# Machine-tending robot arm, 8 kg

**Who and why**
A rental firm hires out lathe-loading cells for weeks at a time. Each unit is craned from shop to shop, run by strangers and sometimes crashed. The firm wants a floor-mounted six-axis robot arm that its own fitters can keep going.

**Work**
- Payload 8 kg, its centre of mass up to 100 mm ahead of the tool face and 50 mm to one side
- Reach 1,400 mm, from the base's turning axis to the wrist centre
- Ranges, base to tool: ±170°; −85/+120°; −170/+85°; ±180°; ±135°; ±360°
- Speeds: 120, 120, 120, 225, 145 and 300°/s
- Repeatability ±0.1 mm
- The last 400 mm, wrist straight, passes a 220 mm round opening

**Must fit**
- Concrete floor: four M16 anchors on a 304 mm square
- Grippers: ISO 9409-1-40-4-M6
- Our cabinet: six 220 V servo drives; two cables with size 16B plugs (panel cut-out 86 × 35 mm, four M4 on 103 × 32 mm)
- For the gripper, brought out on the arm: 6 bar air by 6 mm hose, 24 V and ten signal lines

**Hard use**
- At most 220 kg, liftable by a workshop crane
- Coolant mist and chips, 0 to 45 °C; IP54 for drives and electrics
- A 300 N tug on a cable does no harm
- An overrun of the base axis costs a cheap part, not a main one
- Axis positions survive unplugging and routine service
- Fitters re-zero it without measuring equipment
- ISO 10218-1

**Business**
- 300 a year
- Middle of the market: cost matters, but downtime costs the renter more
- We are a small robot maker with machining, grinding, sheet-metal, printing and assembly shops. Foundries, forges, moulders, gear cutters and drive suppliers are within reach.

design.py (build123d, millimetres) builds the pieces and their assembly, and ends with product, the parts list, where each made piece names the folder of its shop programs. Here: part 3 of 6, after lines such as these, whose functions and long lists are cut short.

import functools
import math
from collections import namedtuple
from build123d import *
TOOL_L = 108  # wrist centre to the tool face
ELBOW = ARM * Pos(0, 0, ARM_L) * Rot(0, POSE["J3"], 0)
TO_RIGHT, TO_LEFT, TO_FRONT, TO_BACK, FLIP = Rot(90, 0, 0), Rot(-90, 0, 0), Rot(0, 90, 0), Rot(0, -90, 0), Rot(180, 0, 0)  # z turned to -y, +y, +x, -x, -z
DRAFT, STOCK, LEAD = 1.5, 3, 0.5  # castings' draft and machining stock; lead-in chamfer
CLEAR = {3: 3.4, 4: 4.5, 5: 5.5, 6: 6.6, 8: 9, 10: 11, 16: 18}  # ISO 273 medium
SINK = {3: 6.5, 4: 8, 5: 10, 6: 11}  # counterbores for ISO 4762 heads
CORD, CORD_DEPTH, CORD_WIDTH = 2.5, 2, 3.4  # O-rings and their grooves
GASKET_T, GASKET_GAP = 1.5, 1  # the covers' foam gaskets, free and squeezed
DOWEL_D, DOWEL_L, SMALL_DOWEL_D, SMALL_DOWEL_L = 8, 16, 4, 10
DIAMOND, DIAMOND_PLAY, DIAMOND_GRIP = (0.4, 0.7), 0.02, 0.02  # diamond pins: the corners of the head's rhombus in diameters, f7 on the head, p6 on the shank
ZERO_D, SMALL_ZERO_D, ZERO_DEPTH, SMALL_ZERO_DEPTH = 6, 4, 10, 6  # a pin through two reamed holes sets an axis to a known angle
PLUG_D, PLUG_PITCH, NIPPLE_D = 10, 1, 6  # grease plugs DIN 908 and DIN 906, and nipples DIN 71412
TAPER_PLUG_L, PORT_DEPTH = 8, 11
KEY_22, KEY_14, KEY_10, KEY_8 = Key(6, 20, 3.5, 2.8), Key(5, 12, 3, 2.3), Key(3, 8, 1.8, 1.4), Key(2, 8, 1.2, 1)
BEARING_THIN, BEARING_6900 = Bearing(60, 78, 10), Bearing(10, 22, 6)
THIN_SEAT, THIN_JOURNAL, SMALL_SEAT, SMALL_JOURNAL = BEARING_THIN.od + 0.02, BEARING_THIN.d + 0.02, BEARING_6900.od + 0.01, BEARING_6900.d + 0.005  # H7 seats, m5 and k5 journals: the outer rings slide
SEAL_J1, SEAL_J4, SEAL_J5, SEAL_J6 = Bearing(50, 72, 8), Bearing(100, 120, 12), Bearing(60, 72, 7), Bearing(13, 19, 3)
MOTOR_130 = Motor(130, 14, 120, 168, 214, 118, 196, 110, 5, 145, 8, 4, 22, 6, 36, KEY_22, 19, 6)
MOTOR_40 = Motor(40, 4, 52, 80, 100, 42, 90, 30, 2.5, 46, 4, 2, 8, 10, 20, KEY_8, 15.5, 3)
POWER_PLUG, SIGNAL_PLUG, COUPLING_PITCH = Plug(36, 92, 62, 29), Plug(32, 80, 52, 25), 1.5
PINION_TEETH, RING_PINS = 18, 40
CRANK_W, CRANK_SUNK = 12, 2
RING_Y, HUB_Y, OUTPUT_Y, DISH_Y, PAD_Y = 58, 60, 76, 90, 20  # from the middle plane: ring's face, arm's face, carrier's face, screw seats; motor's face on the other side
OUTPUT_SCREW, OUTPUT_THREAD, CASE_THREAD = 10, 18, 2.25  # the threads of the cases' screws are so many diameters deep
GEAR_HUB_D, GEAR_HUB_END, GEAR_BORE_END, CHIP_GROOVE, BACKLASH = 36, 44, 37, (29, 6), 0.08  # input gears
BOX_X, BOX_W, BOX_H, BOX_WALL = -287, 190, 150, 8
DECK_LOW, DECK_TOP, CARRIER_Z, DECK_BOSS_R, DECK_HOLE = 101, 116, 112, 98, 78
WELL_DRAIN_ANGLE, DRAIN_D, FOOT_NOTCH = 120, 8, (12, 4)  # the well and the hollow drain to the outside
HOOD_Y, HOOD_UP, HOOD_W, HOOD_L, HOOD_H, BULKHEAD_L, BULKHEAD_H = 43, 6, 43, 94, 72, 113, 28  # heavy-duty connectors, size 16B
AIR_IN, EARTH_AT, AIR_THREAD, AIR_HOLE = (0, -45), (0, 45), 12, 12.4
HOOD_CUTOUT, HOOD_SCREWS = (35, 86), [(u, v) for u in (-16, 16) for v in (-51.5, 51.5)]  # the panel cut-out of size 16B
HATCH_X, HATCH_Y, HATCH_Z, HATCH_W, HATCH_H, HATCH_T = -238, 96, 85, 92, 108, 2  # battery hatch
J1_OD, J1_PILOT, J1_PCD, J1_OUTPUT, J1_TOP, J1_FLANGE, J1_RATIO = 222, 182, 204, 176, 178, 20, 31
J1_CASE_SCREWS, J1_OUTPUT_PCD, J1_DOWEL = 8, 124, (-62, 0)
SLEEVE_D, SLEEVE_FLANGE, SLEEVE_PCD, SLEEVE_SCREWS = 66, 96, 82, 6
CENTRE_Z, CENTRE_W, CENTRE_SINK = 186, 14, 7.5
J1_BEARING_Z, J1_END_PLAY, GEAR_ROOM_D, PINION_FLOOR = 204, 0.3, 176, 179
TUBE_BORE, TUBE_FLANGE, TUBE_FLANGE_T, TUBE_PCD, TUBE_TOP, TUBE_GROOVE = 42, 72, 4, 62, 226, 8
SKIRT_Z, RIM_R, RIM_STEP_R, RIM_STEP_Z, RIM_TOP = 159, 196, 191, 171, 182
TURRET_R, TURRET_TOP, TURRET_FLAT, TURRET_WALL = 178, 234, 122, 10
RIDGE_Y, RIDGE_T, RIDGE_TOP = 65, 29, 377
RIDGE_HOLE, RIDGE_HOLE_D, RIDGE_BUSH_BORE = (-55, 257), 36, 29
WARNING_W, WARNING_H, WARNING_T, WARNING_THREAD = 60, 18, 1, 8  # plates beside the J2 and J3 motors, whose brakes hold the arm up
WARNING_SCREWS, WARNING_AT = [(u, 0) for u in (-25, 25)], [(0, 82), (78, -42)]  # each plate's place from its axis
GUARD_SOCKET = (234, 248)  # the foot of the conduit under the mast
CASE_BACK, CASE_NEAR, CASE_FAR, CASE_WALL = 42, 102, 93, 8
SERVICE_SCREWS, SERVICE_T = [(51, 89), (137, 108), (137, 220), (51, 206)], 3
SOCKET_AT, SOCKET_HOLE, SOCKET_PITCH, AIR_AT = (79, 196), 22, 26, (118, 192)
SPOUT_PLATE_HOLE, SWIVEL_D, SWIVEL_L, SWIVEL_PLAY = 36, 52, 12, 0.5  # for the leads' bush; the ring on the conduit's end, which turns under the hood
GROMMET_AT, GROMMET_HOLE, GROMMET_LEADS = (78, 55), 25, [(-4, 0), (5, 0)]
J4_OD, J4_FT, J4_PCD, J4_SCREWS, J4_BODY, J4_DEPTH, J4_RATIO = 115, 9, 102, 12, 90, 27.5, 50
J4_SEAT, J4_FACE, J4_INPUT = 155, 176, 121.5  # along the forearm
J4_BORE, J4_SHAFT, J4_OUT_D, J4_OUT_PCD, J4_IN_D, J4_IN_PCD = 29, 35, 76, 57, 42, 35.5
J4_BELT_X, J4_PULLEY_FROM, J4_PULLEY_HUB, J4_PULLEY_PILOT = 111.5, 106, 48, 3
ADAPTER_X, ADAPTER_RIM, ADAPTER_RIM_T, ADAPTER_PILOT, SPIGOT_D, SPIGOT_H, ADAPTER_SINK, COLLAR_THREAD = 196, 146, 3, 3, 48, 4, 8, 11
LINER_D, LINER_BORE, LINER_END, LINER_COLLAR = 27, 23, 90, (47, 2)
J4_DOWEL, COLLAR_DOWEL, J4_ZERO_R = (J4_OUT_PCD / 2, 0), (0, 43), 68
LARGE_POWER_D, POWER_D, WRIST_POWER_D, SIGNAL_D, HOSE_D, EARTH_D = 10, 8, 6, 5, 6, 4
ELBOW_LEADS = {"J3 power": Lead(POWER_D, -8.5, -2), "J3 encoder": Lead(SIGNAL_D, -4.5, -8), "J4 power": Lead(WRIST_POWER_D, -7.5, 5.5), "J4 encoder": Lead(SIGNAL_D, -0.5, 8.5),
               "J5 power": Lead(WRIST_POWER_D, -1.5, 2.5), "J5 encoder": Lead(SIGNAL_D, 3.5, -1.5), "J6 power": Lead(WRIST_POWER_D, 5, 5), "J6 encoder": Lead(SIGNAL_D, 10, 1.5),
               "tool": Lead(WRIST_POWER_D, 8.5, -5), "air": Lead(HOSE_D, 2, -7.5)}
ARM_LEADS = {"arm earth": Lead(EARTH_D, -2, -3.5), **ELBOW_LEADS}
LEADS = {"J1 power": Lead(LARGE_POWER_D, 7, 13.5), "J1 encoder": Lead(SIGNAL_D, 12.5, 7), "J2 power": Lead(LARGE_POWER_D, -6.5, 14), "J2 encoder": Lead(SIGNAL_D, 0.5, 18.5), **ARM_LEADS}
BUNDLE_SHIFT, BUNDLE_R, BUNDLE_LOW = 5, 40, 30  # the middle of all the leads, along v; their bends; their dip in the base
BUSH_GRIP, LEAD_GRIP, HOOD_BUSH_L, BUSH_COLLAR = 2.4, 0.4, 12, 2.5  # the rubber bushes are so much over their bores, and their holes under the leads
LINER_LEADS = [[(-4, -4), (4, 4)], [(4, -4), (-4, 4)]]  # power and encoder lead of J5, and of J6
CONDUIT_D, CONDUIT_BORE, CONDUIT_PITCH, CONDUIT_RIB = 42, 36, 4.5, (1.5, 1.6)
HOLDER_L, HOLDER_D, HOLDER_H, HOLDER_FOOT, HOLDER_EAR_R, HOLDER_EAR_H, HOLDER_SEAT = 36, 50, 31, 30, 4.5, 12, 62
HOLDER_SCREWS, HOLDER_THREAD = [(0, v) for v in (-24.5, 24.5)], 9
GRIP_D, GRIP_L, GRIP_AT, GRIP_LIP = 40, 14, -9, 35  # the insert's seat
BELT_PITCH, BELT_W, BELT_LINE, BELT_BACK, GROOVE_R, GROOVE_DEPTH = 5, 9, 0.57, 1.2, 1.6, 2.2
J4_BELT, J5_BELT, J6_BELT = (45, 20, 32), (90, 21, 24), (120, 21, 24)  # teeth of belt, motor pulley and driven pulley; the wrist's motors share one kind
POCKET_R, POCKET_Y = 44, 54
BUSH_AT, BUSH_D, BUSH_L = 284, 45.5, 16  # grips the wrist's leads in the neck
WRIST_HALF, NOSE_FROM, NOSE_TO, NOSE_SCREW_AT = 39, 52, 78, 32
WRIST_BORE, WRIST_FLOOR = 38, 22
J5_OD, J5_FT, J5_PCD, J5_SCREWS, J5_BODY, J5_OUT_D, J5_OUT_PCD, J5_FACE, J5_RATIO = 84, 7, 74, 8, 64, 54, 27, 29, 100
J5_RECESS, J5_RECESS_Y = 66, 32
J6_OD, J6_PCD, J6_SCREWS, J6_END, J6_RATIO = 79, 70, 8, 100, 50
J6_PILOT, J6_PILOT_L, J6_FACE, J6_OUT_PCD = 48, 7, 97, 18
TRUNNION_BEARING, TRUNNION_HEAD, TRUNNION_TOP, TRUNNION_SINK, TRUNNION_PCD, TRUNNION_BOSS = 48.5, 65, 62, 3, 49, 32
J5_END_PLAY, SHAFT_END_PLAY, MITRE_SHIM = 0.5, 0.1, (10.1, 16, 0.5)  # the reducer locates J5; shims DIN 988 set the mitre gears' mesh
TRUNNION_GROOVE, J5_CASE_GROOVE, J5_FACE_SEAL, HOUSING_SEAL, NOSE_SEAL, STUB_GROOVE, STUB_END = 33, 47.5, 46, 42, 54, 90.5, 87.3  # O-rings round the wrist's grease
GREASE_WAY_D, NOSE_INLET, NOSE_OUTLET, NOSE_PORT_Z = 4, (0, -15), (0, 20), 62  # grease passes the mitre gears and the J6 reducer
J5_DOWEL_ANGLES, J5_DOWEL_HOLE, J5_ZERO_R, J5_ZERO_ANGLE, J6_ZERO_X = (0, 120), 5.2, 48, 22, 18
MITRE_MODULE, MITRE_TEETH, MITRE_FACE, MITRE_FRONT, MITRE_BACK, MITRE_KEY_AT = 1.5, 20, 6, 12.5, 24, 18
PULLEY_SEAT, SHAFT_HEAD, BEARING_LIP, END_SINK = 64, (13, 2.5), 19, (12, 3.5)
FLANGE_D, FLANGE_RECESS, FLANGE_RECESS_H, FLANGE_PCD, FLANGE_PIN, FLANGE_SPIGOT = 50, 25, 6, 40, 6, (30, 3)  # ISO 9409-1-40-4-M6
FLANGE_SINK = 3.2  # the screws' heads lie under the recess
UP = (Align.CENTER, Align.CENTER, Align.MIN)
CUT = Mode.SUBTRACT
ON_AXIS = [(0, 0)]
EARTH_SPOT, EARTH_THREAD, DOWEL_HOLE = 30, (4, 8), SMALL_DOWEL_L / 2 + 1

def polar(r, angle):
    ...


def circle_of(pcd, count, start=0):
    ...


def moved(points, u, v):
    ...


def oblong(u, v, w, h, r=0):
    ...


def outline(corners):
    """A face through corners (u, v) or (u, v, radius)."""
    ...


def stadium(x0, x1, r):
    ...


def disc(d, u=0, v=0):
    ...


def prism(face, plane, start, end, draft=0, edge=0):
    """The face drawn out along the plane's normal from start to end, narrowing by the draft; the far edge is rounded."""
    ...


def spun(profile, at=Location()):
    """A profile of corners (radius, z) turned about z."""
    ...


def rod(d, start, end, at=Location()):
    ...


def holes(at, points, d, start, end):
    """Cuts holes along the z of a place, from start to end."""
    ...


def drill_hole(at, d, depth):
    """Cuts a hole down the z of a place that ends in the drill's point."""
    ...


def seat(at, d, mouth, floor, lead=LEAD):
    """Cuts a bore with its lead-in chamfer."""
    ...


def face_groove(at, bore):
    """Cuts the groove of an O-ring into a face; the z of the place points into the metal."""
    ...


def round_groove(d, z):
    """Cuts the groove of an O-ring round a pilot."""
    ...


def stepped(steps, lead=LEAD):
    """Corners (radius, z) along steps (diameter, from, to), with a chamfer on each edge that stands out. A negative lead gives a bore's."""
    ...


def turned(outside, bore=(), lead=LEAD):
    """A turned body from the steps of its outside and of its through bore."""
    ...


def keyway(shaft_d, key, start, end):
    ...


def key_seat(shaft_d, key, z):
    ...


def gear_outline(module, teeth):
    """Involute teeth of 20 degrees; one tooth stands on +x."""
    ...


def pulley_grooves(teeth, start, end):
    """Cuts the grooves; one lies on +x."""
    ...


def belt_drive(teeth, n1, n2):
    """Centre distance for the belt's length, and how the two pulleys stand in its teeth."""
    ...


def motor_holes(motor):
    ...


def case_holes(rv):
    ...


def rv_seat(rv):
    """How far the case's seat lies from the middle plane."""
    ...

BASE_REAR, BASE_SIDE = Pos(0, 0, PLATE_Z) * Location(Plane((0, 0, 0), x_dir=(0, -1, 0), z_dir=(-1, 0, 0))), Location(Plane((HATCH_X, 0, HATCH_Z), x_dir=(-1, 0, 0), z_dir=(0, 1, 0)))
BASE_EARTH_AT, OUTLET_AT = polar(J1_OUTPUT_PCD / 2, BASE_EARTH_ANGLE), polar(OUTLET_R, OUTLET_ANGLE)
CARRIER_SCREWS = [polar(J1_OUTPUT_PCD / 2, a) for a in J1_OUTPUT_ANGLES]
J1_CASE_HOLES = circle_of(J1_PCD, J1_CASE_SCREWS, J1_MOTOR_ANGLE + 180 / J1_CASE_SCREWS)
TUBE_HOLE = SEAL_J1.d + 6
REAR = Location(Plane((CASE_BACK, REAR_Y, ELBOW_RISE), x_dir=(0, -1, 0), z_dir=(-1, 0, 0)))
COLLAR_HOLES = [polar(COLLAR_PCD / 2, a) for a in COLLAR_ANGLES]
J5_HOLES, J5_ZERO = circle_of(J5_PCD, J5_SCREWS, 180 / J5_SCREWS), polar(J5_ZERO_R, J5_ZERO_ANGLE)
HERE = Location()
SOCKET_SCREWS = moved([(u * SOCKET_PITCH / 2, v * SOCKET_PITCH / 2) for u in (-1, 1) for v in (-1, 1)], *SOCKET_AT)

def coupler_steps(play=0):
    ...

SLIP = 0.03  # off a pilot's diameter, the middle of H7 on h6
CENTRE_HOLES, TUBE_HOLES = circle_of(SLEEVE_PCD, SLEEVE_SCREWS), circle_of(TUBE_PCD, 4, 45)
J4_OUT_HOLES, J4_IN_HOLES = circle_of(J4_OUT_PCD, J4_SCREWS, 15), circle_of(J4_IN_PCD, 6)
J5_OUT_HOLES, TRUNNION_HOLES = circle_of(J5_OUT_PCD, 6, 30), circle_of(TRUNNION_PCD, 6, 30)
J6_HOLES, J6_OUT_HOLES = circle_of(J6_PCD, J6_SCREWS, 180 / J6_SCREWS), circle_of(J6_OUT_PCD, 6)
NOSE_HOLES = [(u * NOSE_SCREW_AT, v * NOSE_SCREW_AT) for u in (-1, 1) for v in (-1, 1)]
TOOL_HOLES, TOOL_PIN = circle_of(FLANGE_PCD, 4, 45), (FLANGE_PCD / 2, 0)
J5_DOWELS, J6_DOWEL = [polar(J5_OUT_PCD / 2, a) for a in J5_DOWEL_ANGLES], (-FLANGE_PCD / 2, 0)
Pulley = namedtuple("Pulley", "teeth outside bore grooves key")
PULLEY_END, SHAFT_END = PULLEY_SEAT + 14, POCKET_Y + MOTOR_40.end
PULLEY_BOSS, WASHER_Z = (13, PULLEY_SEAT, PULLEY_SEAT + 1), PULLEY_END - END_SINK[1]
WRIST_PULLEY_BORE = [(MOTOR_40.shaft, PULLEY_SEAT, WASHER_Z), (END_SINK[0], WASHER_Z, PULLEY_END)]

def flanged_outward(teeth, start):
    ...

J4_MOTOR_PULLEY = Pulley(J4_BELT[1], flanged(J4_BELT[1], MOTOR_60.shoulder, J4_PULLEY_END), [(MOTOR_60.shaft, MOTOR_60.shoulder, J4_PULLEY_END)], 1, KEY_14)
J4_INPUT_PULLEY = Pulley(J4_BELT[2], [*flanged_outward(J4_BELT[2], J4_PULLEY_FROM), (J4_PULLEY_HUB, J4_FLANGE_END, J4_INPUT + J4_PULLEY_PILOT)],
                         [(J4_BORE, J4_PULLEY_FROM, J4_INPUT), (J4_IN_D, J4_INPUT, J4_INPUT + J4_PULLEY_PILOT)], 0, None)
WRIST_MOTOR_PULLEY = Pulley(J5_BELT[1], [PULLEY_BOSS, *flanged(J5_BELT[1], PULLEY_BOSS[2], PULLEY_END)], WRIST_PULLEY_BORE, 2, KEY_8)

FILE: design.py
WRIST_PULLEY = Pulley(J5_BELT[2], [PULLEY_BOSS, *flanged_outward(J5_BELT[2], PULLEY_BOSS[2])], WRIST_PULLEY_BORE, 1, KEY_8)
PULLEY_LEAD = 0.3


def pulley(sizes):
    with BuildPart() as wheel:
        add(turned(sizes.outside, sizes.bore, PULLEY_LEAD))
        pulley_grooves(sizes.teeth, *sizes.outside[sizes.grooves][1:])
        if sizes.key:
            keyway(sizes.bore[0][0], sizes.key, *sizes.bore[0][1:])
        else:
            holes(HERE, J4_IN_HOLES, CLEAR[3], J4_PULLEY_FROM, J4_INPUT)
    return wheel.part


def make_j4_motor_pulley():
    return pulley(J4_MOTOR_PULLEY)


def make_j4_input_pulley():
    return pulley(J4_INPUT_PULLEY)


def make_wrist_motor_pulley():
    return pulley(WRIST_MOTOR_PULLEY)


def make_wrist_pulley():
    return pulley(WRIST_PULLEY)


ADAPTER_FROM, ADAPTER_TO = J4_FACE - ADAPTER_PILOT, ADAPTER_X + SPIGOT_H
ADAPTER_STEPS = ([(SEAL_J4.d, ADAPTER_FROM, ADAPTER_X - ADAPTER_RIM_T), (ADAPTER_RIM, ADAPTER_X - ADAPTER_RIM_T, ADAPTER_X), (SPIGOT_D - SLIP, ADAPTER_X, ADAPTER_TO)],
                 [(J4_OUT_D, ADAPTER_FROM, J4_FACE), (LINER_D, J4_FACE, ADAPTER_TO)])


def make_j4_adapter():
    with BuildPart() as adapter:
        add(turned(*ADAPTER_STEPS, 0.8))
        holes(HERE, J4_OUT_HOLES, CLEAR[4], J4_FACE, ADAPTER_X)
        holes(HERE, J4_OUT_HOLES, SINK[4], ADAPTER_X - ADAPTER_SINK, ADAPTER_X)
        holes(HERE, COLLAR_HOLES, 8, ADAPTER_X - COLLAR_THREAD, ADAPTER_X)
        holes(HERE, [J4_DOWEL], SMALL_DOWEL_D, J4_FACE, ADAPTER_X)
        holes(HERE, [COLLAR_DOWEL], SMALL_DOWEL_D, ADAPTER_X - DOWEL_HOLE, ADAPTER_X)
        holes(HERE, [(J4_ZERO_R, 0)], CLEAR[ZERO_D], J4_FACE, ADAPTER_X)
    return adapter.part


LINER_STEPS = ([(LINER_D - 1, LINER_END, J4_FACE), (LINER_D + 0.08, J4_FACE, ADAPTER_TO), (LINER_COLLAR[0], ADAPTER_TO, ADAPTER_TO + LINER_COLLAR[1])],
               [(LINER_BORE, LINER_END, ADAPTER_TO + LINER_COLLAR[1])])


def make_j4_liner():
    with BuildPart() as liner:
        add(turned(*LINER_STEPS))
    return liner.part


BEARING_AT = (MITRE_BACK, PULLEY_SEAT - BEARING_6900.w)
BEARING_LAND = (MITRE_BACK + BEARING_6900.w, BEARING_AT[1] - SHAFT_END_PLAY)
BEARING_STEPS = [(SMALL_SEAT, MITRE_BACK, BEARING_LAND[0]), (BEARING_LIP, *BEARING_LAND), (SMALL_SEAT, BEARING_LAND[1], PULLEY_SEAT)]
TRUNNION_SHOULDER = TRUNNION_BEARING + BEARING_THIN.w
TRUNNION_STEPS = ([(WRIST_BORE - SLIP, MITRE_BACK, WRIST_HALF), (THIN_JOURNAL, WRIST_HALF, TRUNNION_SHOULDER), (TRUNNION_HEAD, TRUNNION_SHOULDER, TRUNNION_TOP), (TRUNNION_BOSS, TRUNNION_TOP, PULLEY_SEAT)], BEARING_STEPS)

def make_trunnion():
    with BuildPart() as trunnion:
        add(turned(*TRUNNION_STEPS))
        round_groove(WRIST_BORE, TRUNNION_GROOVE)
        holes(HERE, TRUNNION_HOLES, CLEAR[4], WRIST_HALF, TRUNNION_TOP)
        holes(HERE, TRUNNION_HOLES, SINK[4] - 0.5, TRUNNION_TOP - TRUNNION_SINK, TRUNNION_TOP)
    return trunnion.part


SHAFT_STEPS = [(SHAFT_HEAD[0], MITRE_FRONT - SHAFT_HEAD[1], MITRE_FRONT), (SMALL_JOURNAL, MITRE_FRONT, PULLEY_SEAT - 0.3), (MOTOR_40.shaft - 0.02, PULLEY_SEAT - 0.3, SHAFT_END)]
PULLEY_KEY_AT, END_THREAD = POCKET_Y + MOTOR_40.key_at, 8


def make_mitre_shaft():
    with BuildPart() as shaft:
        add(turned(SHAFT_STEPS, lead=0.3))
        key_seat(BEARING_6900.d, KEY_10, MITRE_KEY_AT)
        key_seat(MOTOR_40.shaft, KEY_8, PULLEY_KEY_AT)
        holes(HERE, [(0, 0)], 3, SHAFT_END - END_THREAD, SHAFT_END)
    return shaft.part


SPACER_STEPS = [(SEAL_J6.d, BEARING_LAND[0], BEARING_AT[1])], [(BEARING_6900.d + SLIP, BEARING_LAND[0], BEARING_AT[1])]


def make_bearing_spacer():
    """A little longer than the land between the outer rings, so that the end screw's pull passes by the balls. Its reamed bore centres the seal's track."""
    with BuildPart() as spacer:
        add(turned(*SPACER_STEPS, 0.3))
    return spacer.part


FLANGE_SEAT = TOOL_L - FLANGE_RECESS_H - FLANGE_SINK
FLANGE_STEPS = [(END_SINK[0] - 0.1, STUB_END, J6_FACE - FLANGE_SPIGOT[1]), (FLANGE_SPIGOT[0] - SLIP, J6_FACE - FLANGE_SPIGOT[1], J6_FACE), (FLANGE_D - 0.02, J6_FACE, TOOL_L)]


def make_tool_flange():
    """ISO 9409-1-40-4-M6. The stub behind it stops the bore of the reducer's output."""
    with BuildPart() as flange:
        add(turned(FLANGE_STEPS))
        seat(HERE, FLANGE_RECESS, TOOL_L, TOOL_L - FLANGE_RECESS_H)
        round_groove(END_SINK[0], STUB_GROOVE)
        holes(HERE, J6_OUT_HOLES, CLEAR[3], 0, TOOL_L)
        holes(HERE, J6_OUT_HOLES, SINK[3] - 0.5, FLANGE_SEAT, TOOL_L)
        holes(HERE, [J6_DOWEL], SMALL_DOWEL_D, J6_FACE, J6_FACE + DOWEL_HOLE)
        holes(HERE, TOOL_HOLES, 6, J6_FACE, TOOL_L)
        holes(HERE, [TOOL_PIN], FLANGE_PIN, J6_FACE, TOOL_L)
    return flange.part


# ---------------------------------------------------------------- milled pieces of the wrist

WRIST_OUTLINE = [(-WRIST_HALF, -WRIST_HALF, WRIST_HALF), (NOSE_FROM, -WRIST_HALF), (NOSE_FROM, WRIST_HALF), (-WRIST_HALF, WRIST_HALF, WRIST_HALF)]
NOSE_OUTLINE, NOSE_SINK = oblong(0, 0, 2 * WRIST_HALF, 2 * WRIST_HALF, 6), 5.5
WRIST_NIPPLE, NOSE_PORT = Pos(-WRIST_HALF, 0, 0) * TO_BACK * Rot(0, 0, 90), Pos(0, WRIST_HALF, NOSE_PORT_Z) * TO_LEFT


def make_wrist_housing():
    with BuildPart() as housing:
        add(prism(outline(WRIST_OUTLINE), Plane.XZ, -WRIST_HALF, WRIST_HALF))
        seat(TO_LEFT, WRIST_BORE, WRIST_HALF, -WRIST_FLOOR)
        holes(TO_LEFT, TRUNNION_HOLES, 4, WRIST_HALF, WRIST_HALF - 11)
        holes(TO_RIGHT, [(0, 0)], J5_RECESS, WRIST_HALF, J5_RECESS_Y)
        seat(TO_RIGHT, J5_OUT_D, J5_RECESS_Y, J5_FACE)
        holes(TO_RIGHT, J5_OUT_HOLES, CLEAR[4], WRIST_FLOOR, J5_FACE)
        seat(TO_FRONT, WRIST_BORE, NOSE_FROM, 5)
        holes(TO_FRONT, NOSE_HOLES, 5, NOSE_FROM, NOSE_FROM - 11)
        holes(TO_RIGHT, J5_DOWELS, SMALL_DOWEL_D, J5_FACE - J5_DOWEL_HOLE, J5_FACE)  # blind, which keeps the dowels out of the mitre gears
        holes(TO_LEFT, [J5_ZERO], SMALL_ZERO_D, WRIST_HALF, WRIST_HALF - SMALL_ZERO_DEPTH)
        face_groove(TO_RIGHT * Pos(0, 0, J5_FACE) * FLIP, J5_FACE_SEAL)
        face_groove(TO_FRONT * Pos(0, 0, NOSE_FROM) * FLIP, HOUSING_SEAL)
        holes(WRIST_NIPPLE, ON_AXIS, NIPPLE_D, 1, -10)
        holes(WRIST_NIPPLE, ON_AXIS, NIPPLE_D - 1, 0, -WRIST_HALF + 10)
    return housing.part


def make_wrist_nose():
    with BuildPart() as nose:
        add(prism(outline(NOSE_OUTLINE), Plane.XY, NOSE_FROM, NOSE_TO))
        add(spun([(0, MITRE_BACK), *stepped([(WRIST_BORE - SLIP, MITRE_BACK, NOSE_FROM + 1)])[:3], (0, NOSE_FROM + 1 - LEAD)]))
        seat(HERE, *BEARING_STEPS[0])
        holes(HERE, [(0, 0)], *BEARING_STEPS[1])
        seat(HERE, J6_PILOT, NOSE_TO, NOSE_TO - J6_PILOT_L)
        seat(HERE, SMALL_SEAT, NOSE_TO - J6_PILOT_L, BEARING_LAND[1])
        holes(HERE, NOSE_HOLES, CLEAR[5], NOSE_FROM, NOSE_TO)
        holes(HERE, NOSE_HOLES, SINK[5], NOSE_TO - NOSE_SINK, NOSE_TO)
        holes(HERE, J6_HOLES, 4, NOSE_TO, NOSE_TO - 10)
        face_groove(Pos(0, 0, NOSE_TO) * FLIP, NOSE_SEAL)
        holes(HERE, [NOSE_INLET], GREASE_WAY_D, MITRE_BACK, NOSE_TO)
        holes(HERE, [NOSE_OUTLET], GREASE_WAY_D, NOSE_PORT_Z, NOSE_TO)
        holes(NOSE_PORT, ON_AXIS, PLUG_D, 0, -PORT_DEPTH)
        drill_hole(NOSE_PORT, PLUG_D - PLUG_PITCH, WRIST_HALF - NOSE_OUTLET[1])
        holes(NOSE_PORT, [(J6_ZERO_X, 0)], SMALL_ZERO_D, 0, -SMALL_ZERO_DEPTH)  # takes the gauge that picks up the flange's pin hole
    return nose.part


# ---------------------------------------------------------------- bought parts


def hexagon(flats):
    return outline([polar(flats / math.sqrt(3), 60 * k) for k in range(6)])


HEADS = {3: (5.5, 2.5), 4: (7, 3), 5: (8.5, 4), 6: (10, 5), 8: (13, 6), 10: (16, 8), 16: (24, 14)}  # ISO 4762: head and key
BUTTONS = {4: (7.6, 2.2, 2.5), 5: (9.5, 2.75, 3)}  # ISO 7380: head, height and key


@functools.cache
def make_screw(standard, d, length):
    tip = [(0, -length), (0.3, -length), (d / 2, 0.8 * d - length), (d / 2, 0)] if standard == "TAPPING" else [(0, -length), (0.4 * d, -length), (d / 2, 0.1 * d - length), (d / 2, 0)]
    if standard == "ISO4762":
        (head, key), high = HEADS[d], d
        crown = [(head / 2, 0), (head / 2, 0.9 * d), (head / 2 - 0.1 * d, d), (0, d)]
    else:
        head, high, key = BUTTONS.get(d, (5.5, 2.4, 2))
        crown = [(head / 2, 0), (head / 2, 0.15 * high), (0.4 * head, 0.6 * high), (0.22 * head + 0.4, high), (0, high)]
    with BuildPart() as screw:
        add(spun(tip + crown))
        add(prism(hexagon(key), Plane.XY, 0.45 * high, high), mode=CUT)
    return screw.part


@functools.cache
def make_ring(bore, od, thick):
    with BuildPart() as ring:
        Cylinder(od / 2, thick, align=UP)
        Hole(bore / 2)
    return ring.part


@functools.cache
def make_o_ring(bore):
    with BuildPart() as ring:
        Torus((bore + CORD) / 2, CORD / 2)
    return ring.part


@functools.cache
def make_key(key):
    """Lies in a shaft along z; its underside is x = 0."""
    with BuildPart() as bar:
        add(prism(outline(oblong(0, 0, key.w - 0.02, key.length - 0.1, key.w / 2 - 0.01)), Plane.YZ, 0, key.w))
    return bar.part


@functools.cache
def make_dowel(d, length):
    with BuildPart() as pin:
        add(turned([(d, 0, length)], lead=d / 10))
    return pin.part


@functools.cache
def make_diamond_pin(d, length):
    """Clocks a joint that a pilot centres. The joint's face is z = 0; the head above it bears on two lands, and is free along x, toward the pilot."""
    with BuildPart() as pin:
        add(turned([(d + DIAMOND_GRIP, -length / 2, -LEAD), (d - DIAMOND_PLAY, -LEAD, length / 2)], lead=d / 10))
        add(prism(disc(2 * d) - outline([polar(d * DIAMOND[k % 2], 90 * k) for k in range(4)]), Plane.XY, -LEAD, length / 2), mode=CUT)
    return pin.part


@functools.cache
def make_bearing_ring(bearing, outer):
    section = 0.32 * (bearing.od - bearing.d)
    with BuildPart() as ring:
        add(turned([(bearing.od if outer else bearing.d + section, 0, bearing.w)], [(bearing.d + 1.15 * section if outer else bearing.d, 0, bearing.w)], 0.3))
        if outer:  # the seals, between the rings
            for z in (0, bearing.w - 0.4):
                add(spun(oblong((bearing.d + bearing.od) / 4 - 0.5, z + 0.2, (bearing.od - bearing.d) / 2 - section + 1, 0.4)), mode=CUT)
    return ring.part


def make_shaft_seal(seal, dust_lip=False):
    r, h, w = seal.d / 2, (seal.od - seal.d) / 2, seal.w
    case = [(0.93, 0), (1, 0.1), (1, 0.9), (0.93, 1), (0.76, 1), (0.72, 0.95), (0.72, 0.28)]
    lip = [(0.3, 0.28), (0.25, 0.42), (0.3, 0.56), (0.3, 0.76), (0.36, 0.8), (0.36, 0.88), (0.3, 0.95), (0.23, 0.95), (0, 0.72), (0.205, 0.28)]
    lip += [(0.2, 0.2), (0, 0.1), (0, 0.04), (0.22, 0)] if dust_lip else [(0.22, 0)]
    with BuildPart() as ring:
        add(spun([(r + a * h, b * w) for a, b in case] + [(r + a * w, b * w) for a, b in lip]))
    return ring.part


@functools.cache
def make_plug(d, collar, high, length):
    """DIN 908."""
    with BuildPart() as plug:
        add(turned([(d, -length, -1.5), (d - 2, -1.5, 0), (collar, 0, high)]))
        add(prism(hexagon(d / 2), Plane.XY, -2, high), mode=CUT)
    return plug.part


@functools.cache
def make_taper_plug():
    """DIN 906; its taper is not drawn"""
    with BuildPart() as plug:
        add(turned([(PLUG_D, -TAPER_PLUG_L, 0)]))
        add(prism(hexagon(PLUG_D / 2), Plane.XY, -TAPER_PLUG_L / 2, 0), mode=CUT)
    return plug.part


@functools.cache
def make_grease_nipple():
    with BuildPart() as nipple:
        add(spun([(0.8, -5), (NIPPLE_D / 2, -5), (NIPPLE_D / 2, 1), (2, 4), (2, 7), (3.25, 8.5), (3.25, 9.5), (2, 11.5), (0.8, 11.5)]))
        add(prism(hexagon(7) - disc(4), Plane.XY, 0.7, 3.7))
    return nipple.part


@functools.cache
def make_warning_plate():
    with BuildPart() as plate:
        Box(WARNING_W, WARNING_H, WARNING_T, align=UP)
        holes(HERE, WARNING_SCREWS, CLEAR[3], 0, WARNING_T)
    return plate.part


def octagon(side, corner):
    a, b = side / 2, side / 2 - corner
    return outline([(a, -b), (a, b), (b, a), (-b, a), (-a, b), (-a, -b), (-b, -a), (b, -a)])


RECEPTACLE_H, RECEPTACLE_GRIP = 20, 11
LEAD_SOCKET_W, LEAD_SOCKET_H, LEAD_BARB, LEAD_PLUG_W, LEAD_PLUG_H, LEAD_OUTLET = 14, 8, (5, 0.5, 6), 17, 15, 11.5  # of the small motors; the barb's height, rise and width


def motor_sockets(motor):
    """Where the power socket and the encoder's stand."""
    cap_half = 0.4 * motor.side if motor.side == MOTOR_130.side else motor.side / 2 - 1
    return (motor.side / 2 + motor.power_box, 0, -motor.power_at), (cap_half, motor.signal_aside, -motor.signal_at)


def add_socket(motor, which):
    at = Pos(*motor_sockets(motor)[which]) * TO_FRONT
    if motor.side == MOTOR_130.side:
        plug = (POWER_PLUG, SIGNAL_PLUG)[which]
        add(prism(outline(oblong(0, 0, plug.d + 2, plug.d + 2, 3)), Plane(at), -1 - (motor.power_box, 0)[which], 5))
        add(rod(plug.thread, 5, RECEPTACLE_H, at))
    else:
        half, (foot, rise, width) = LEAD_SOCKET_W / 2, LEAD_BARB
        add(prism(outline(oblong(0, 0, LEAD_SOCKET_W, LEAD_SOCKET_W, 2)), Plane(at), -1, LEAD_SOCKET_H))
        add(prism(outline([(-half - rise, foot), (half + rise, foot), (half, LEAD_SOCKET_H), (-half, LEAD_SOCKET_H)]), Plane(at * TO_RIGHT), -width / 2, width / 2))


def relieve_corners(motor):
    """Room for the flange's screws and their key."""
    relief = HEADS[motor.screw][0] + 3
    corner = prism(outline(oblong(motor.pcd / 2 + relief, 0, 3 * relief - 1, 2 * relief, relief / 2)), Plane.XY, -motor.cap, -motor.flange)
    add([corner.rotate(Axis.Z, turn) for turn in range(45, 360, 90)], mode=CUT)


@functools.cache
def make_motor_stator(motor):
    """Frame, windings and flange, with the brake's housing behind them."""
    with BuildPart() as stator:
        add(prism(octagon(motor.side, 0.06 * motor.side), Plane.XY, -motor.brake, 0))
        relieve_corners(motor)
        for z in (motor.flange + 0.1 * motor.side, motor.brake - 0.1 * motor.side):  # seams of the end shields
            add(prism(disc(2 * motor.side) - octagon(motor.side - 1.2, 0.06 * motor.side), Plane.XY, -z, -z - 1), mode=CUT)
        add(turned([(motor.pilot - SLIP, -1, motor.pilot_h)]))
        holes(HERE, motor_holes(motor), CLEAR[motor.screw], 0, -motor.flange)
        holes(HERE, [(0, 0)], motor.shaft + 4.2, motor.pilot_h, -motor.brake)
        holes(HERE, [(0, 0)], 0.5 * motor.side + 1, -motor.flange - 5, 5 - motor.body)
        holes(HERE, [(0, 0)], 0.72 * motor.side, -motor.body, -motor.brake)
        add_socket(motor, 0)
    return stator.part


@functools.cache
def make_motor_rotor(motor):
    with BuildPart() as rotor:
        add(turned([(motor.shaft + 4, 6 - motor.cap, -motor.body + 6), (0.5 * motor.side, -motor.body + 6, -motor.flange - 6), (motor.shaft + 4, -motor.flange - 6, motor.shoulder), (motor.shaft - 0.02, motor.shoulder, motor.end)], lead=0.4))
        key_seat(motor.shaft, motor.key, motor.key_at)
        holes(HERE, [(0, 0)], motor.end_screw, motor.end, motor.end - 2.5 * motor.end_screw)
    return rotor.part


@functools.cache
def make_motor_brake(motor):
    """Magnet body, and the armature plate that the springs press on the disc."""
    d, length = 0.72 * motor.side, motor.brake - motor.body
    with BuildPart() as brake:
        add(turned([(0.9 * d, 1 - motor.brake, 0.3 * length - motor.brake), (d, 0.3 * length - motor.brake, -motor.body)], [(motor.shaft + 5, 1 - motor.brake, -motor.body)]))
    return brake.part


@functools.cache
def make_motor_encoder(motor):
    side = 2 * motor_sockets(motor)[1][0]
    with BuildPart() as cap:
        add(prism(octagon(side, 0.16 * side), Plane.XY, -motor.brake, -motor.cap, 0, 0.02 * side))
        relieve_corners(motor)
        holes(HERE, [(0, 0)], motor.shaft + 5, -motor.brake, 5 - motor.cap)
        add_socket(motor, 1)
    return cap.part


@functools.cache
def make_elbow_plug(sizes):
    """Coupling nut on z, and the outlet with its cable clamp along +x."""
    d, reach, outlet, thread = sizes
    bend = d / 2 - 3
    with BuildPart() as plug:
        add(turned([(d, RECEPTACLE_H - RECEPTACLE_GRIP, RECEPTACLE_H + 8), (d - 5, RECEPTACLE_H + 8, RECEPTACLE_H + 16), (d - 2, RECEPTACLE_H + 16, reach - bend - 2)], lead=1))
        add(Solid.revolve(disc(2 * bend).moved(Pos(0, 0, reach - bend - 2)), 90, Axis((bend + 2, 0, reach - bend - 2), (0, 1, 0))))
        add(turned([(d - 3, bend + 2, outlet - 20), (d - 9, outlet - 20, outlet - 13), (d - 5, outlet - 13, outlet)], lead=1).moved(Pos(0, 0, reach) * TO_FRONT))
        add(prism(outline(oblong(0, 0, 9, d + 4, 2)), Plane(Pos(0, 0, reach) * TO_FRONT), outlet - 10, outlet - 2))
        holes(HERE, [(0, 0)], thread, 0, RECEPTACLE_H)
    return plug.part


@functools.cache
def make_lead_plug():
    """Latches over a small motor's socket, and is low enough to pass the forearm's window on it. The lead leaves along y."""
    foot, _, width = LEAD_BARB
    with BuildPart() as plug:
        add(prism(outline(oblong(0, 0, LEAD_PLUG_W, LEAD_PLUG_W, 3)), Plane.XY, foot - 3, LEAD_PLUG_H, 0, 1))
        add(prism(outline(oblong(0, 0, LEAD_SOCKET_W + 0.2, LEAD_SOCKET_W + 0.2, 2)), Plane.XY, 0, LEAD_SOCKET_H), mode=CUT)
        add(prism(outline(oblong(0, 0, LEAD_PLUG_W + 2, width + 0.4)), Plane.XY, foot - 0.05, LEAD_SOCKET_H), mode=CUT)
    return plug.part


@functools.cache
def make_coupler():
    """An in-line plug and socket, screwed together by the ring in the middle."""
    with BuildPart() as coupler:
        add(turned(coupler_steps()))
    return coupler.part


def make_j1_case():
    with BuildPart() as case:
        add(turned([(J1_PILOT + 6, CARRIER_Z + 8, SKIRT_Z - J1_FLANGE), (J1_OD, SKIRT_Z - J1_FLANGE, SKIRT_Z), (J1_PILOT - SLIP, SKIRT_Z, J1_TOP)], [(J1_OUTPUT - 15.8, CARRIER_Z + 8, J1_TOP)], 1))
        round_groove(J1_PILOT, SKIRT_Z + 8)
        holes(HERE, J1_CASE_HOLES, CLEAR[8], 0, SKIRT_Z)
    return case.part


def make_j1_carrier():
    with BuildPart() as carrier:
        add(turned([(J1_OUTPUT - SLIP, CARRIER_Z, CARRIER_Z + 7.5), (J1_OUTPUT - 16, CARRIER_Z + 7.5, J1_TOP)], [(SEAL_J1.d, CARRIER_Z, CARRIER_Z + 20), (SLEEVE_D + 4.2, CARRIER_Z + 20, J1_TOP)], 1))
        holes(HERE, CARRIER_SCREWS, OUTPUT_SCREW, CARRIER_Z, CARRIER_Z + OUTPUT_THREAD + 2)
        holes(HERE, TUBE_HOLES, 4, CARRIER_Z, CARRIER_Z + 8)
        holes(HERE, [J1_DOWEL], DOWEL_D + 0.02, CARRIER_Z, CARRIER_Z + 10)
        holes(HERE, [OUTLET_AT], DRAIN_D, CARRIER_Z, J1_TOP)
    return carrier.part


def make_j1_sleeve():
    low, top = CARRIER_Z + 20.5, J1_BEARING_Z + BEARING_THIN.w
    with BuildPart() as sleeve:
        add(turned([(SLEEVE_D + 4, low, J1_TOP + 0.5), (SLEEVE_FLANGE, J1_TOP + 0.5, CENTRE_Z), (SLEEVE_D - SLIP, CENTRE_Z, J1_BEARING_Z), (THIN_JOURNAL, J1_BEARING_Z, top)], [(SEAL_J1.d + 2, low, top)]))
        holes(HERE, CENTRE_HOLES, 5, J1_TOP, CENTRE_Z)
    return sleeve.part


def crank_radius(rv):
    return rv.module * (PINION_TEETH + rv.teeth) / 2


CASE_GROOVE, OUTPUT_GROOVE, CRANK_PIN, ECCENTRIC_Z = -9, 8, 14, (2, 14)


def make_rv_case(rv):
    """With the ring of pins, which reaches in to the cranks' eccentrics."""
    front = RING_Y - rv_seat(rv)
    with BuildPart() as case:
        add(turned([(rv.pilot - SLIP, -rv.back, 0), (rv.od, 0, rv.flange), (rv.pilot - 2, rv.flange, front)], [(rv.output + 0.2, -rv.back, front)], 1))
        round_groove(rv.pilot, CASE_GROOVE)
        add(turned([(rv.output + 2, *ECCENTRIC_Z)], [(3.2 * crank_radius(rv) + 1, *ECCENTRIC_Z)]))
        holes(HERE, case_holes(rv), CLEAR[rv.screw], 0, rv.flange)
    return case.part


def make_rv_carrier(rv):
    cranks, floor = circle_of(2 * crank_radius(rv), 2, rv.cranks), rv.face - CRANK_SUNK - CRANK_W - 1
    with BuildPart() as carrier:
        add(turned([(rv.output - SLIP, 1 - rv.back, rv.face)], [(GEAR_HUB_D + 2, 1 - rv.back, GEAR_HUB_END + 2 - PAD_Y - rv_seat(rv)), (rv.module * (PINION_TEETH + 2) + 3, GEAR_HUB_END + 2 - PAD_Y - rv_seat(rv), rv.face)], 1))
        round_groove(rv.output, rv.face - OUTPUT_GROOVE)
        holes(HERE, cranks, rv.module * (rv.teeth + 2) + 1.5, floor, rv.face)
        holes(HERE, cranks, CRANK_PIN + 0.1, ECCENTRIC_Z[0], rv.face)
        holes(HERE, cranks, 1.2 * crank_radius(rv) + 1, ECCENTRIC_Z[0] - 0.3, ECCENTRIC_Z[1] + 0.3)
        add(spun(oblong(1.6 * crank_radius(rv) + 9, sum(ECCENTRIC_Z) / 2, 20, ECCENTRIC_Z[1] - ECCENTRIC_Z[0] + 0.6)), mode=CUT)
        holes(HERE, rv.bolts, OUTPUT_SCREW, rv.face, rv.face - OUTPUT_THREAD)
        holes(HERE, [rv.dowel], DOWEL_D + 0.02, rv.face, rv.face - 10)
    return carrier.part


def make_rv_crank(rv):
    """A crank's spur gear, shaft and eccentric."""
    with BuildPart() as crank:
        add(prism(gear_outline(rv.module, rv.teeth), Plane.XY, rv.face - CRANK_SUNK - CRANK_W, rv.face - CRANK_SUNK))
        add(rod(CRANK_PIN, ECCENTRIC_Z[1], rv.face - CRANK_SUNK + 1))
        add(rod(1.2 * crank_radius(rv), *ECCENTRIC_Z))
    return crank.part


J4_HOLES = circle_of(J4_PCD, J4_SCREWS, 15)


def make_j4_case():
    with BuildPart() as case:
        add(turned([(J4_BODY - SLIP, J4_SEAT - J4_DEPTH, J4_SEAT), (J4_OD, J4_SEAT, J4_SEAT + J4_FT), (J4_BODY, J4_SEAT + J4_FT, ADAPTER_FROM - 1)],
                   [(J4_SHAFT + 0.2, J4_SEAT - J4_DEPTH, J4_SEAT - 20), (J4_OUT_D - 10, J4_SEAT - 20, J4_SEAT + 2), (J4_OUT_D + 0.2, J4_SEAT + 2, ADAPTER_FROM - 1)], 0.8))
        holes(HERE, J4_HOLES, CLEAR[4], J4_SEAT, J4_SEAT + J4_FT)
    return case.part


def make_j4_output():
    with BuildPart() as output:
        add(turned([(J4_OUT_D - SLIP, J4_SEAT + 2.3, J4_FACE)], [(J4_SHAFT + 0.2, J4_SEAT + 2.3, J4_FACE)]))
        holes(HERE, J4_OUT_HOLES, 4, J4_FACE, J4_FACE - 10)
        holes(HERE, [J4_DOWEL], SMALL_DOWEL_D + 0.02, J4_FACE, J4_FACE - DOWEL_HOLE)
    return output.part


def make_j4_wave_generator():
    neck = J4_SEAT - J4_DEPTH - 0.4
    with BuildPart() as shaft:
        add(turned([(J4_IN_D - SLIP, J4_INPUT, neck), (J4_SHAFT, neck, J4_SEAT - 16), (J4_OUT_D - 12, J4_SEAT - 16, J4_SEAT - 5), (J4_SHAFT, J4_SEAT - 5, J4_FACE - 1)], [(J4_BORE, J4_INPUT, J4_FACE - 1)]))
        holes(HERE, J4_IN_HOLES, 3, J4_INPUT, J4_INPUT + 5)
    return shaft.part


def make_j5_case():
    with BuildPart() as case:
        add(turned([(J5_BODY - SLIP, J5_RECESS_Y + 1, POCKET_Y), (J5_OD, POCKET_Y, POCKET_Y + J5_FT)], [(J5_OUT_D + 0.2, J5_RECESS_Y + 1, POCKET_Y + 1), (12.2, POCKET_Y + 1, POCKET_Y + J5_FT)]))
        round_groove(J5_BODY, J5_CASE_GROOVE)
        holes(HERE, J5_HOLES, CLEAR[3], POCKET_Y, POCKET_Y + J5_FT)
    return case.part


def make_j5_output():
    with BuildPart() as output:
        add(turned([(J5_OUT_D - SLIP, J5_FACE, J5_FACE + 15)]))
        holes(HERE, J5_OUT_HOLES, 4, J5_FACE, J5_FACE + 11)
        holes(HERE, J5_DOWELS, SMALL_DOWEL_D + 0.02, J5_FACE, J5_FACE + DOWEL_HOLE)
    return output.part


def make_j5_wave_generator():
    with BuildPart() as shaft:
        add(turned([(J5_OUT_D - 10, J5_FACE + 15.5, POCKET_Y), (12, POCKET_Y, PULLEY_SEAT), (MOTOR_40.shaft - 0.02, PULLEY_SEAT, SHAFT_END)], lead=0.3))
        key_seat(MOTOR_40.shaft, KEY_8, PULLEY_KEY_AT)
        holes(HERE, [(0, 0)], 3, SHAFT_END - END_THREAD, SHAFT_END)
    return shaft.part


J6_SPLIT, J6_THREAD_END, J6_WAVE_D = 86, 87.2, 41


def make_j6_case():
    with BuildPart() as case:
        add(turned([(J6_PILOT - SLIP, NOSE_TO - J6_PILOT_L + 0.5, NOSE_TO), (J6_OD, NOSE_TO, J6_END)], [(J6_WAVE_D + 0.2, NOSE_TO - J6_PILOT_L + 0.5, J6_SPLIT), (FLANGE_D + 2.2, J6_SPLIT, J6_END)], 0.8))
        add(spun(oblong(J6_OD / 2, J6_SPLIT + 2, 1, 0.8)), mode=CUT)
        holes(HERE, J6_HOLES, CLEAR[4], NOSE_TO, J6_END)
    return case.part


def make_j6_output():
    with BuildPart() as output:
        add(turned([(FLANGE_D + 2, J6_SPLIT + 0.3, J6_FACE)], [(END_SINK[0], J6_SPLIT + 0.3, J6_FACE - FLANGE_SPIGOT[1] - 0.3), (FLANGE_SPIGOT[0], J6_FACE - FLANGE_SPIGOT[1] - 0.3, J6_FACE)], 0.3))
        holes(HERE, J6_OUT_HOLES, 3, J6_THREAD_END, J6_FACE)
        holes(HERE, [J6_DOWEL], SMALL_DOWEL_D + 0.02, J6_FACE, J6_FACE - DOWEL_HOLE)
    return output.part


def make_j6_wave_generator():
    with BuildPart() as hub:
        add(turned([PULLEY_BOSS, (20, PULLEY_BOSS[2], WASHER_Z + 1), (J6_WAVE_D, WASHER_Z + 1, J6_SPLIT - 0.3)], [WRIST_PULLEY_BORE[0], (END_SINK[0], WASHER_Z, J6_SPLIT - 0.3)], 0.3))
        keyway(MOTOR_40.shaft, KEY_8, PULLEY_SEAT, WASHER_Z)
    return hub.part


@functools.cache
def make_mitre_gear():
    """Straight teeth; the cones' apex is the origin, and one tooth stands on +x."""
    m, r = MITRE_MODULE, MITRE_MODULE * MITRE_TEETH / 2
    cone, lean, end = r * math.sqrt(2), math.sqrt(0.5), MITRE_BACK - MITRE_SHIM[2]
    toe, pressure = 1 - MITRE_FACE / cone, math.radians(20)
    back = lambda h, k=1: (k * (r + h * lean), k * (r - h * lean))
    involute = lambda a: math.tan(a) - a
    gap = lambda h: (cone + h) * ((math.pi * m + 3 * BACKLASH) / (4 * cone) - involute(pressure) + involute(math.acos(min(cone * math.cos(pressure) / (cone + h), 1))))
    flank = [(back(h)[0], gap(h), back(h)[1]) for h in (-1.25 * m, -0.8 * m, -0.3 * m, 0.3 * m, 1.2 * m)]
    section = flank + [(x, -y, z) for x, y, z in flank[::-1]]
    space = Solid.make_loft([Wire.make_polygon([Vector(p) * k for p in section]) for k in (toe - 0.1, 1.1)], True)
    with BuildPart() as gear:
        add(spun([(SMALL_JOURNAL / 2 + 0.01, MITRE_FRONT), (back(-1.25 * m, toe)[0] - 0.8, MITRE_FRONT), back(m, toe), back(m), back(-2.4 * m), (9, back(-2.4 * m)[1]), (9, end - 0.5), (8.5, end), (SMALL_JOURNAL / 2 + 0.01, end)]))
        add([space.rotate(Axis.Z, 360 * (k + 0.5) / MITRE_TEETH) for k in range(MITRE_TEETH)], mode=CUT)
        keyway(BEARING_6900.d, KEY_10, MITRE_FRONT, MITRE_BACK)
    return gear.part


def make_belt(teeth, n1, n2):
    """The motor's pulley turns about z, the driven one about x = centres."""
    drive = belt_drive(teeth, n1, n2)
    c, a, run, r1, r2 = drive[:5]

    def spot(s, h):  # s along the loop, h outside the pitch line
        s %= teeth * BELT_PITCH
        wrap = r2 * (math.pi - 2 * a)
        if s < run:
            return (r1 + h) * math.sin(a) + s * math.cos(a), (r1 + h) * math.cos(a) - s * math.sin(a)
        if s < run + wrap:
            return moved([polar(r2 + h, 90 - math.degrees(a + (s - run) / r2))], c, 0)[0]
        if s < 2 * run + wrap:
            return c + (r2 + h) * math.sin(a) - (s - run - wrap) * math.cos(a), -(r2 + h) * math.cos(a) - (s - run - wrap) * math.sin(a)
        return polar(r1 + h, math.degrees(a - (s - 2 * run - wrap) / r1) - 90)

    land, half, inner = 0.04 - BELT_LINE, GROOVE_R - 0.25, []
    for s in range(0, teeth * BELT_PITCH, BELT_PITCH):
        inner += [Edge.make_three_point_arc(spot(s - half, land), spot(s, land - GROOVE_DEPTH + 0.2), spot(s + half, land)), Edge.make_line(spot(s + half, land), spot(s + BELT_PITCH - half, land))]
    marks = [spot(s, BELT_BACK) for s in (0, run, run + r2 * (math.pi / 2 - a), run + r2 * (math.pi - 2 * a), 2 * run + r2 * (math.pi - 2 * a))]
    back = Wire([Edge.make_line(*marks[:2]), Edge.make_three_point_arc(*marks[1:4]), Edge.make_line(*marks[3:]), Edge.make_three_point_arc(marks[4], (-r1 - BELT_BACK, 0), marks[0])])
    with BuildPart() as belt:
        add(prism(Face(back, [Wire(inner)]), Plane.XY, -BELT_W / 2, BELT_W / 2))
    return belt.part


INSERT_BEHIND, GLAND_L, LEVER_AT, CATCH_Z = 12, 20, (BULKHEAD_H - 12, 26), BULKHEAD_H - 3.5
INSERT_TOP, CODING_AT, CODING_PIN = BULKHEAD_H + 14, (13, 38), (4, 10)  # a pin on one side or the other lets each hood go on its own housing only


def make_connector_housing(coding):
    with BuildPart() as housing:
        add(prism(outline(oblong(0, 0, HOOD_W, BULKHEAD_L, 4)), Plane.XY, 0, 4))
        add(prism(outline(oblong(0, 0, HOOD_W, HOOD_L, 5)), Plane.XY, 4, BULKHEAD_H))
        add(prism(outline(oblong(0, 0, HOOD_CUTOUT[0] - 1, HOOD_CUTOUT[1] - 1, 3)), Plane.XY, -INSERT_BEHIND, INSERT_TOP))  # the insert
        for way in (1, -1):  # the catches of the locking levers
            add(prism(outline([(way * (HOOD_L / 2 - 1), CATCH_Z), (way * (HOOD_L / 2 + 0.6), CATCH_Z), (way * (HOOD_L / 2 - 0.2), BULKHEAD_H), (way * (HOOD_L / 2 - 1), BULKHEAD_H)]), Plane.YZ, -12, 12))
        holes(HERE, HOOD_SCREWS, CLEAR[4], 0, 4)
        holes(HERE, [(coding * CODING_AT[0], CODING_AT[1])], CODING_PIN[0] + 0.4, INSERT_TOP, INSERT_TOP - CODING_PIN[1] - 1)
    return housing.part

def make_connector_hood(coding):
    """With its two locking levers and the cable gland."""
    top, half = BULKHEAD_H + HOOD_H, HOOD_L / 2
    with BuildPart() as hood:
        extrude(Plane.YZ.offset(-HOOD_W / 2) * outline([(-half, BULKHEAD_H), (half, BULKHEAD_H), (half, BULKHEAD_H + 36, 12), (half - 20, top, 6), (22 - half, top, 6), (-half, BULKHEAD_H + 14, 8)]), HOOD_W, dir=(1, 0, 0))
        fillet([e for e in hood.edges() if abs(e.center().X) > HOOD_W / 2 - 1 and e.center().Z > BULKHEAD_H + 1], 4)
        add(prism(outline(oblong(0, 0, HOOD_CUTOUT[0] - 0.9, HOOD_CUTOUT[1] - 0.9, 3)), Plane.XY, BULKHEAD_H, INSERT_TOP), mode=CUT)
        add(rod(CODING_PIN[0], INSERT_TOP - CODING_PIN[1], INSERT_TOP + 1, Pos(coding * CODING_AT[0], CODING_AT[1])))
        add(prism(hexagon(30), Plane.XY, top, top + 6))
        add(prism(disc(27), Plane.XY, top + 6, top + GLAND_L, 4, 4))
        for way in (1, -1):
            cheeks = outline([(way * (LEVER_AT[1] - 8), LEVER_AT[0] - 6, 4), (way * (half + 9), LEVER_AT[0] - 4, 3), (way * (half + 9), LEVER_AT[0] + 10, 3), (way * (LEVER_AT[1] - 10), BULKHEAD_H + 16, 6)])
            for side in (1, -1):
                add(prism(cheeks, Plane.YZ, side * HOOD_W / 2, side * (HOOD_W / 2 + 2)))
                add(rod(8, HOOD_W / 2 - 1, HOOD_W / 2 + 5, Pos(0, way * (LEVER_AT[1] - 6), BULKHEAD_H + 7) * Rot(0, 90 * side, 0)))
            add(prism(outline(oblong(way * (half + 4), CATCH_Z - 5.5, 8, 11)), Plane.YZ, -HOOD_W / 2 - 1, HOOD_W / 2 + 1))
    return hood.part


LOCK_WASHER, LUG_T, BARREL_AT, BARREL_L = (4.3, 8, 0.5), 0.8, 8, 11


@functools.cache
def make_earth_lug():
    """A ring terminal, with its barrel bent up."""
    with BuildPart() as lug:
        add(prism(stadium(0, BARREL_AT - 1, LOCK_WASHER[1] / 2), Plane.XY, 0, LUG_T))
        add(rod(5, 0, BARREL_L, Pos(BARREL_AT, 0)))
        holes(HERE, [(0, 0)], LOCK_WASHER[0], 0, LUG_T)
    return lug.part


SOCKET_BEHIND, SOCKET_H, FITTING_BEHIND, FITTING_H, FITTING_THREAD = 16, 20, 16, 16, 12


def make_tool_socket():
    with BuildPart() as socket:
        add(prism(outline(oblong(0, 0, SOCKET_PITCH + 8, SOCKET_PITCH + 8, 3)), Plane.XY, 0, 3))
        add(turned([(SOCKET_HOLE - 0.5, -SOCKET_BEHIND, 0), (SOCKET_HOLE + 3, 0, SOCKET_H - 6), (SOCKET_HOLE - 2, SOCKET_H - 6, SOCKET_H)]))
        holes(HERE, moved(SOCKET_SCREWS, -SOCKET_AT[0], -SOCKET_AT[1]), CLEAR[3], 0, 3)
    return socket.part


def make_socket_cap():
    with BuildPart() as cap:
        add(prism(disc(SOCKET_HOLE + 2), Plane.XY, SOCKET_H - 6, SOCKET_H + 3, 0, 2))
        holes(HERE, [(0, 0)], SOCKET_HOLE - 2, 0, SOCKET_H)
    return cap.part


@functools.cache
def make_air_fitting():
    with BuildPart() as fitting:
        add(turned([(AIR_THREAD - 1.5, -FITTING_BEHIND, -FITTING_THREAD), (AIR_THREAD, -FITTING_THREAD, 0), (AIR_THREAD + 0.5, 0, FITTING_H)]))
        add(prism(hexagon(17), Plane.XY, 0, 5))
        holes(HERE, [(0, 0)], 6.2, -FITTING_BEHIND, FITTING_H)
    return fitting.part


@functools.cache
def make_air_collar():
    with BuildPart() as collar:
        add(turned([(AIR_THREAD, FITTING_H, FITTING_H + 3.5)], [(6.2, FITTING_H, FITTING_H + 3.5)]))
    return collar.part


@functools.cache
def make_air_nut():
    """ISO 4035."""
    with BuildPart() as nut:
        add(prism(hexagon(18), Plane.XY, 0, 6))
        add(spun([(AIR_THREAD / 2, 0), (8.95, 0), (10.6, 1.2), (10.6, 4.8), (8.95, 6), (AIR_THREAD / 2, 6)]), mode=Mode.INTERSECT)
    return nut.part


def cable_bush(steps, leads, lead):
    """Slit, so that it closes round the leads; drawn at its free size, larger than its bore and tight on each lead."""
    with BuildPart() as bush:
        add(turned(steps, lead=lead))
        for d, u, v in leads:
            holes(HERE, [(u, v)], d - LEAD_GRIP, steps[0][1], steps[-1][2])
    return bush.part


def make_cable_bush():
    return cable_bush([(BUSH_D, 0, BUSH_L)], [(d, *at) for pair in LINER_LEADS for d, at in zip((WRIST_POWER_D, SIGNAL_D), pair)], 2)


def make_tube_bush():
    """Its collar roofs the J1 tube and the seal round it, and its socket takes the conduit. The leads pass it freely."""
    low, (floor, top) = TUBE_TOP + 1.5, GUARD_SOCKET
    with BuildPart() as bush:
        add(turned([(TUBE_HOLE + BUSH_GRIP, low, TURRET_TOP), (TUBE_HOLE + 8, TURRET_TOP, TURRET_TOP + 4), (HOLDER_D, TURRET_TOP + 4, top)], [(CONDUIT_BORE, low, floor), (CONDUIT_D, floor, top)], 1))
    return bush.part


def make_ridge_bush():
    """Lines the hole through the ridge, and covers both its rims."""
    wall, mouth = RIDGE_T + 1, RIDGE_BUSH_BORE / 2
    outside = stepped([(RIDGE_HOLE_D + 8, -BUSH_COLLAR, 0), (RIDGE_HOLE_D + 0.6, 0, wall), (RIDGE_HOLE_D + 3, wall, wall + BUSH_COLLAR)])
    with BuildPart() as bush:
        add(spun([*outside, (mouth, wall + BUSH_COLLAR, 3), (mouth, -BUSH_COLLAR, 3)]))
    return bush.part


def make_hood_bush():
    """Closes the service plate behind the conduit, with a collar on each side of it."""
    return cable_bush([(SPOUT_PLATE_HOLE + 7, -BUSH_COLLAR, 0), (SPOUT_PLATE_HOLE + BUSH_GRIP, 0, SERVICE_T), (SPOUT_PLATE_HOLE + 7, SERVICE_T, HOOD_BUSH_L)], ELBOW_LEADS.values(), LEAD)


GRIP_STEPS = [(GRIP_D + BUSH_GRIP, -GRIP_L / 2, GRIP_L / 2)]


@functools.cache
def make_j1_insert():
    return cable_bush(GRIP_STEPS, [(d, u, v - BUNDLE_SHIFT) for d, u, v in LEADS.values()], LEAD)


@functools.cache
def make_arm_insert():
    return cable_bush(GRIP_STEPS, ARM_LEADS.values(), LEAD)


def add_ribs(at, first, count):
    """Ribs in a bore, which sit in a conduit's corrugations."""
    high, wide = CONDUIT_RIB
    add([spun(oblong(CONDUIT_D / 2, first + k * CONDUIT_PITCH, 2 * high, wide), at) for k in range(count)])


def make_swivel_ring():
    """Its two halves latch round the conduit's end; they are drawn as one"""
    with BuildPart() as ring:
        add(turned([(SWIVEL_D, 0, SWIVEL_L)], [(SWIVEL_D - 6, 0, BUSH_COLLAR + 0.5), (CONDUIT_D, BUSH_COLLAR + 0.5, SWIVEL_L)]))
        add_ribs(HERE, SWIVEL_L / 2 - 0.5, 2)
    return ring.part


HOLDER_BORE = Pos(0, 0, HOLDER_H) * TO_FRONT


def holder_half(keep):
    """The foot stands on z = 0, and the conduit leaves along x. Two screws go through cap and foot."""
    with BuildPart() as half:
        add(rod(HOLDER_D, -HOLDER_L / 2, HOLDER_L / 2, HOLDER_BORE))
        add(prism(outline(oblong(0, 0, HOLDER_L, HOLDER_FOOT)), Plane.XY, 0, HOLDER_H))
        add(prism(outline(oblong(0, 0, 2 * HOLDER_EAR_R, 2 * (HOLDER_SCREWS[1][1] + HOLDER_EAR_R), HOLDER_EAR_R)), Plane.XY, 0, HOLDER_H + HOLDER_EAR_H))
        seat(HOLDER_BORE, CONDUIT_D, HOLDER_L / 2, 0, 1.5)
        seat(HOLDER_BORE, GRIP_LIP, -HOLDER_L / 2, 0)
        holes(HOLDER_BORE, ON_AXIS, GRIP_D, GRIP_AT - GRIP_L / 2, GRIP_AT + GRIP_L / 2)
        add_ribs(HOLDER_BORE, CONDUIT_PITCH, 3)
        holes(HERE, HOLDER_SCREWS, CLEAR[4], 0, 2 * HOLDER_H)
        holes(HERE, HOLDER_SCREWS, SINK[4] - 0.5, HOLDER_H + HOLDER_EAR_H, 2 * HOLDER_H)
        split(bisect_by=Plane.XY.offset(HOLDER_H), keep=keep)
    return half.part


@functools.cache
def make_conduit_holder():
    return holder_half(Keep.BOTTOM)


@functools.cache
def make_holder_cap():
    return holder_half(Keep.TOP)


GROMMET_Z = (80.5, 92)


def make_grommet():
    low, high = GROMMET_Z
    return cable_bush([(GROMMET_HOLE + 5, low - 2, low + 2), (GROMMET_HOLE + 0.3, low + 2, high), (GROMMET_HOLE + 3, high, high + 2)], [(d, *at) for d, at in zip((POWER_D, SIGNAL_D), GROMMET_LEADS)], LEAD)


# ---------------------------------------------------------------- where things sit

ON_GASKET = Pos(0, 0, GASKET_GAP)
PLATE_SEAT, HATCH_SEAT, SERVICE_SEAT, REAR_SEAT = BASE_REAR * Pos(0, 0, -BOX_X), BASE_SIDE * Pos(0, 0, HATCH_Y), ELBOW * TO_RIGHT * Pos(0, 0, CASE_NEAR), ELBOW * REAR
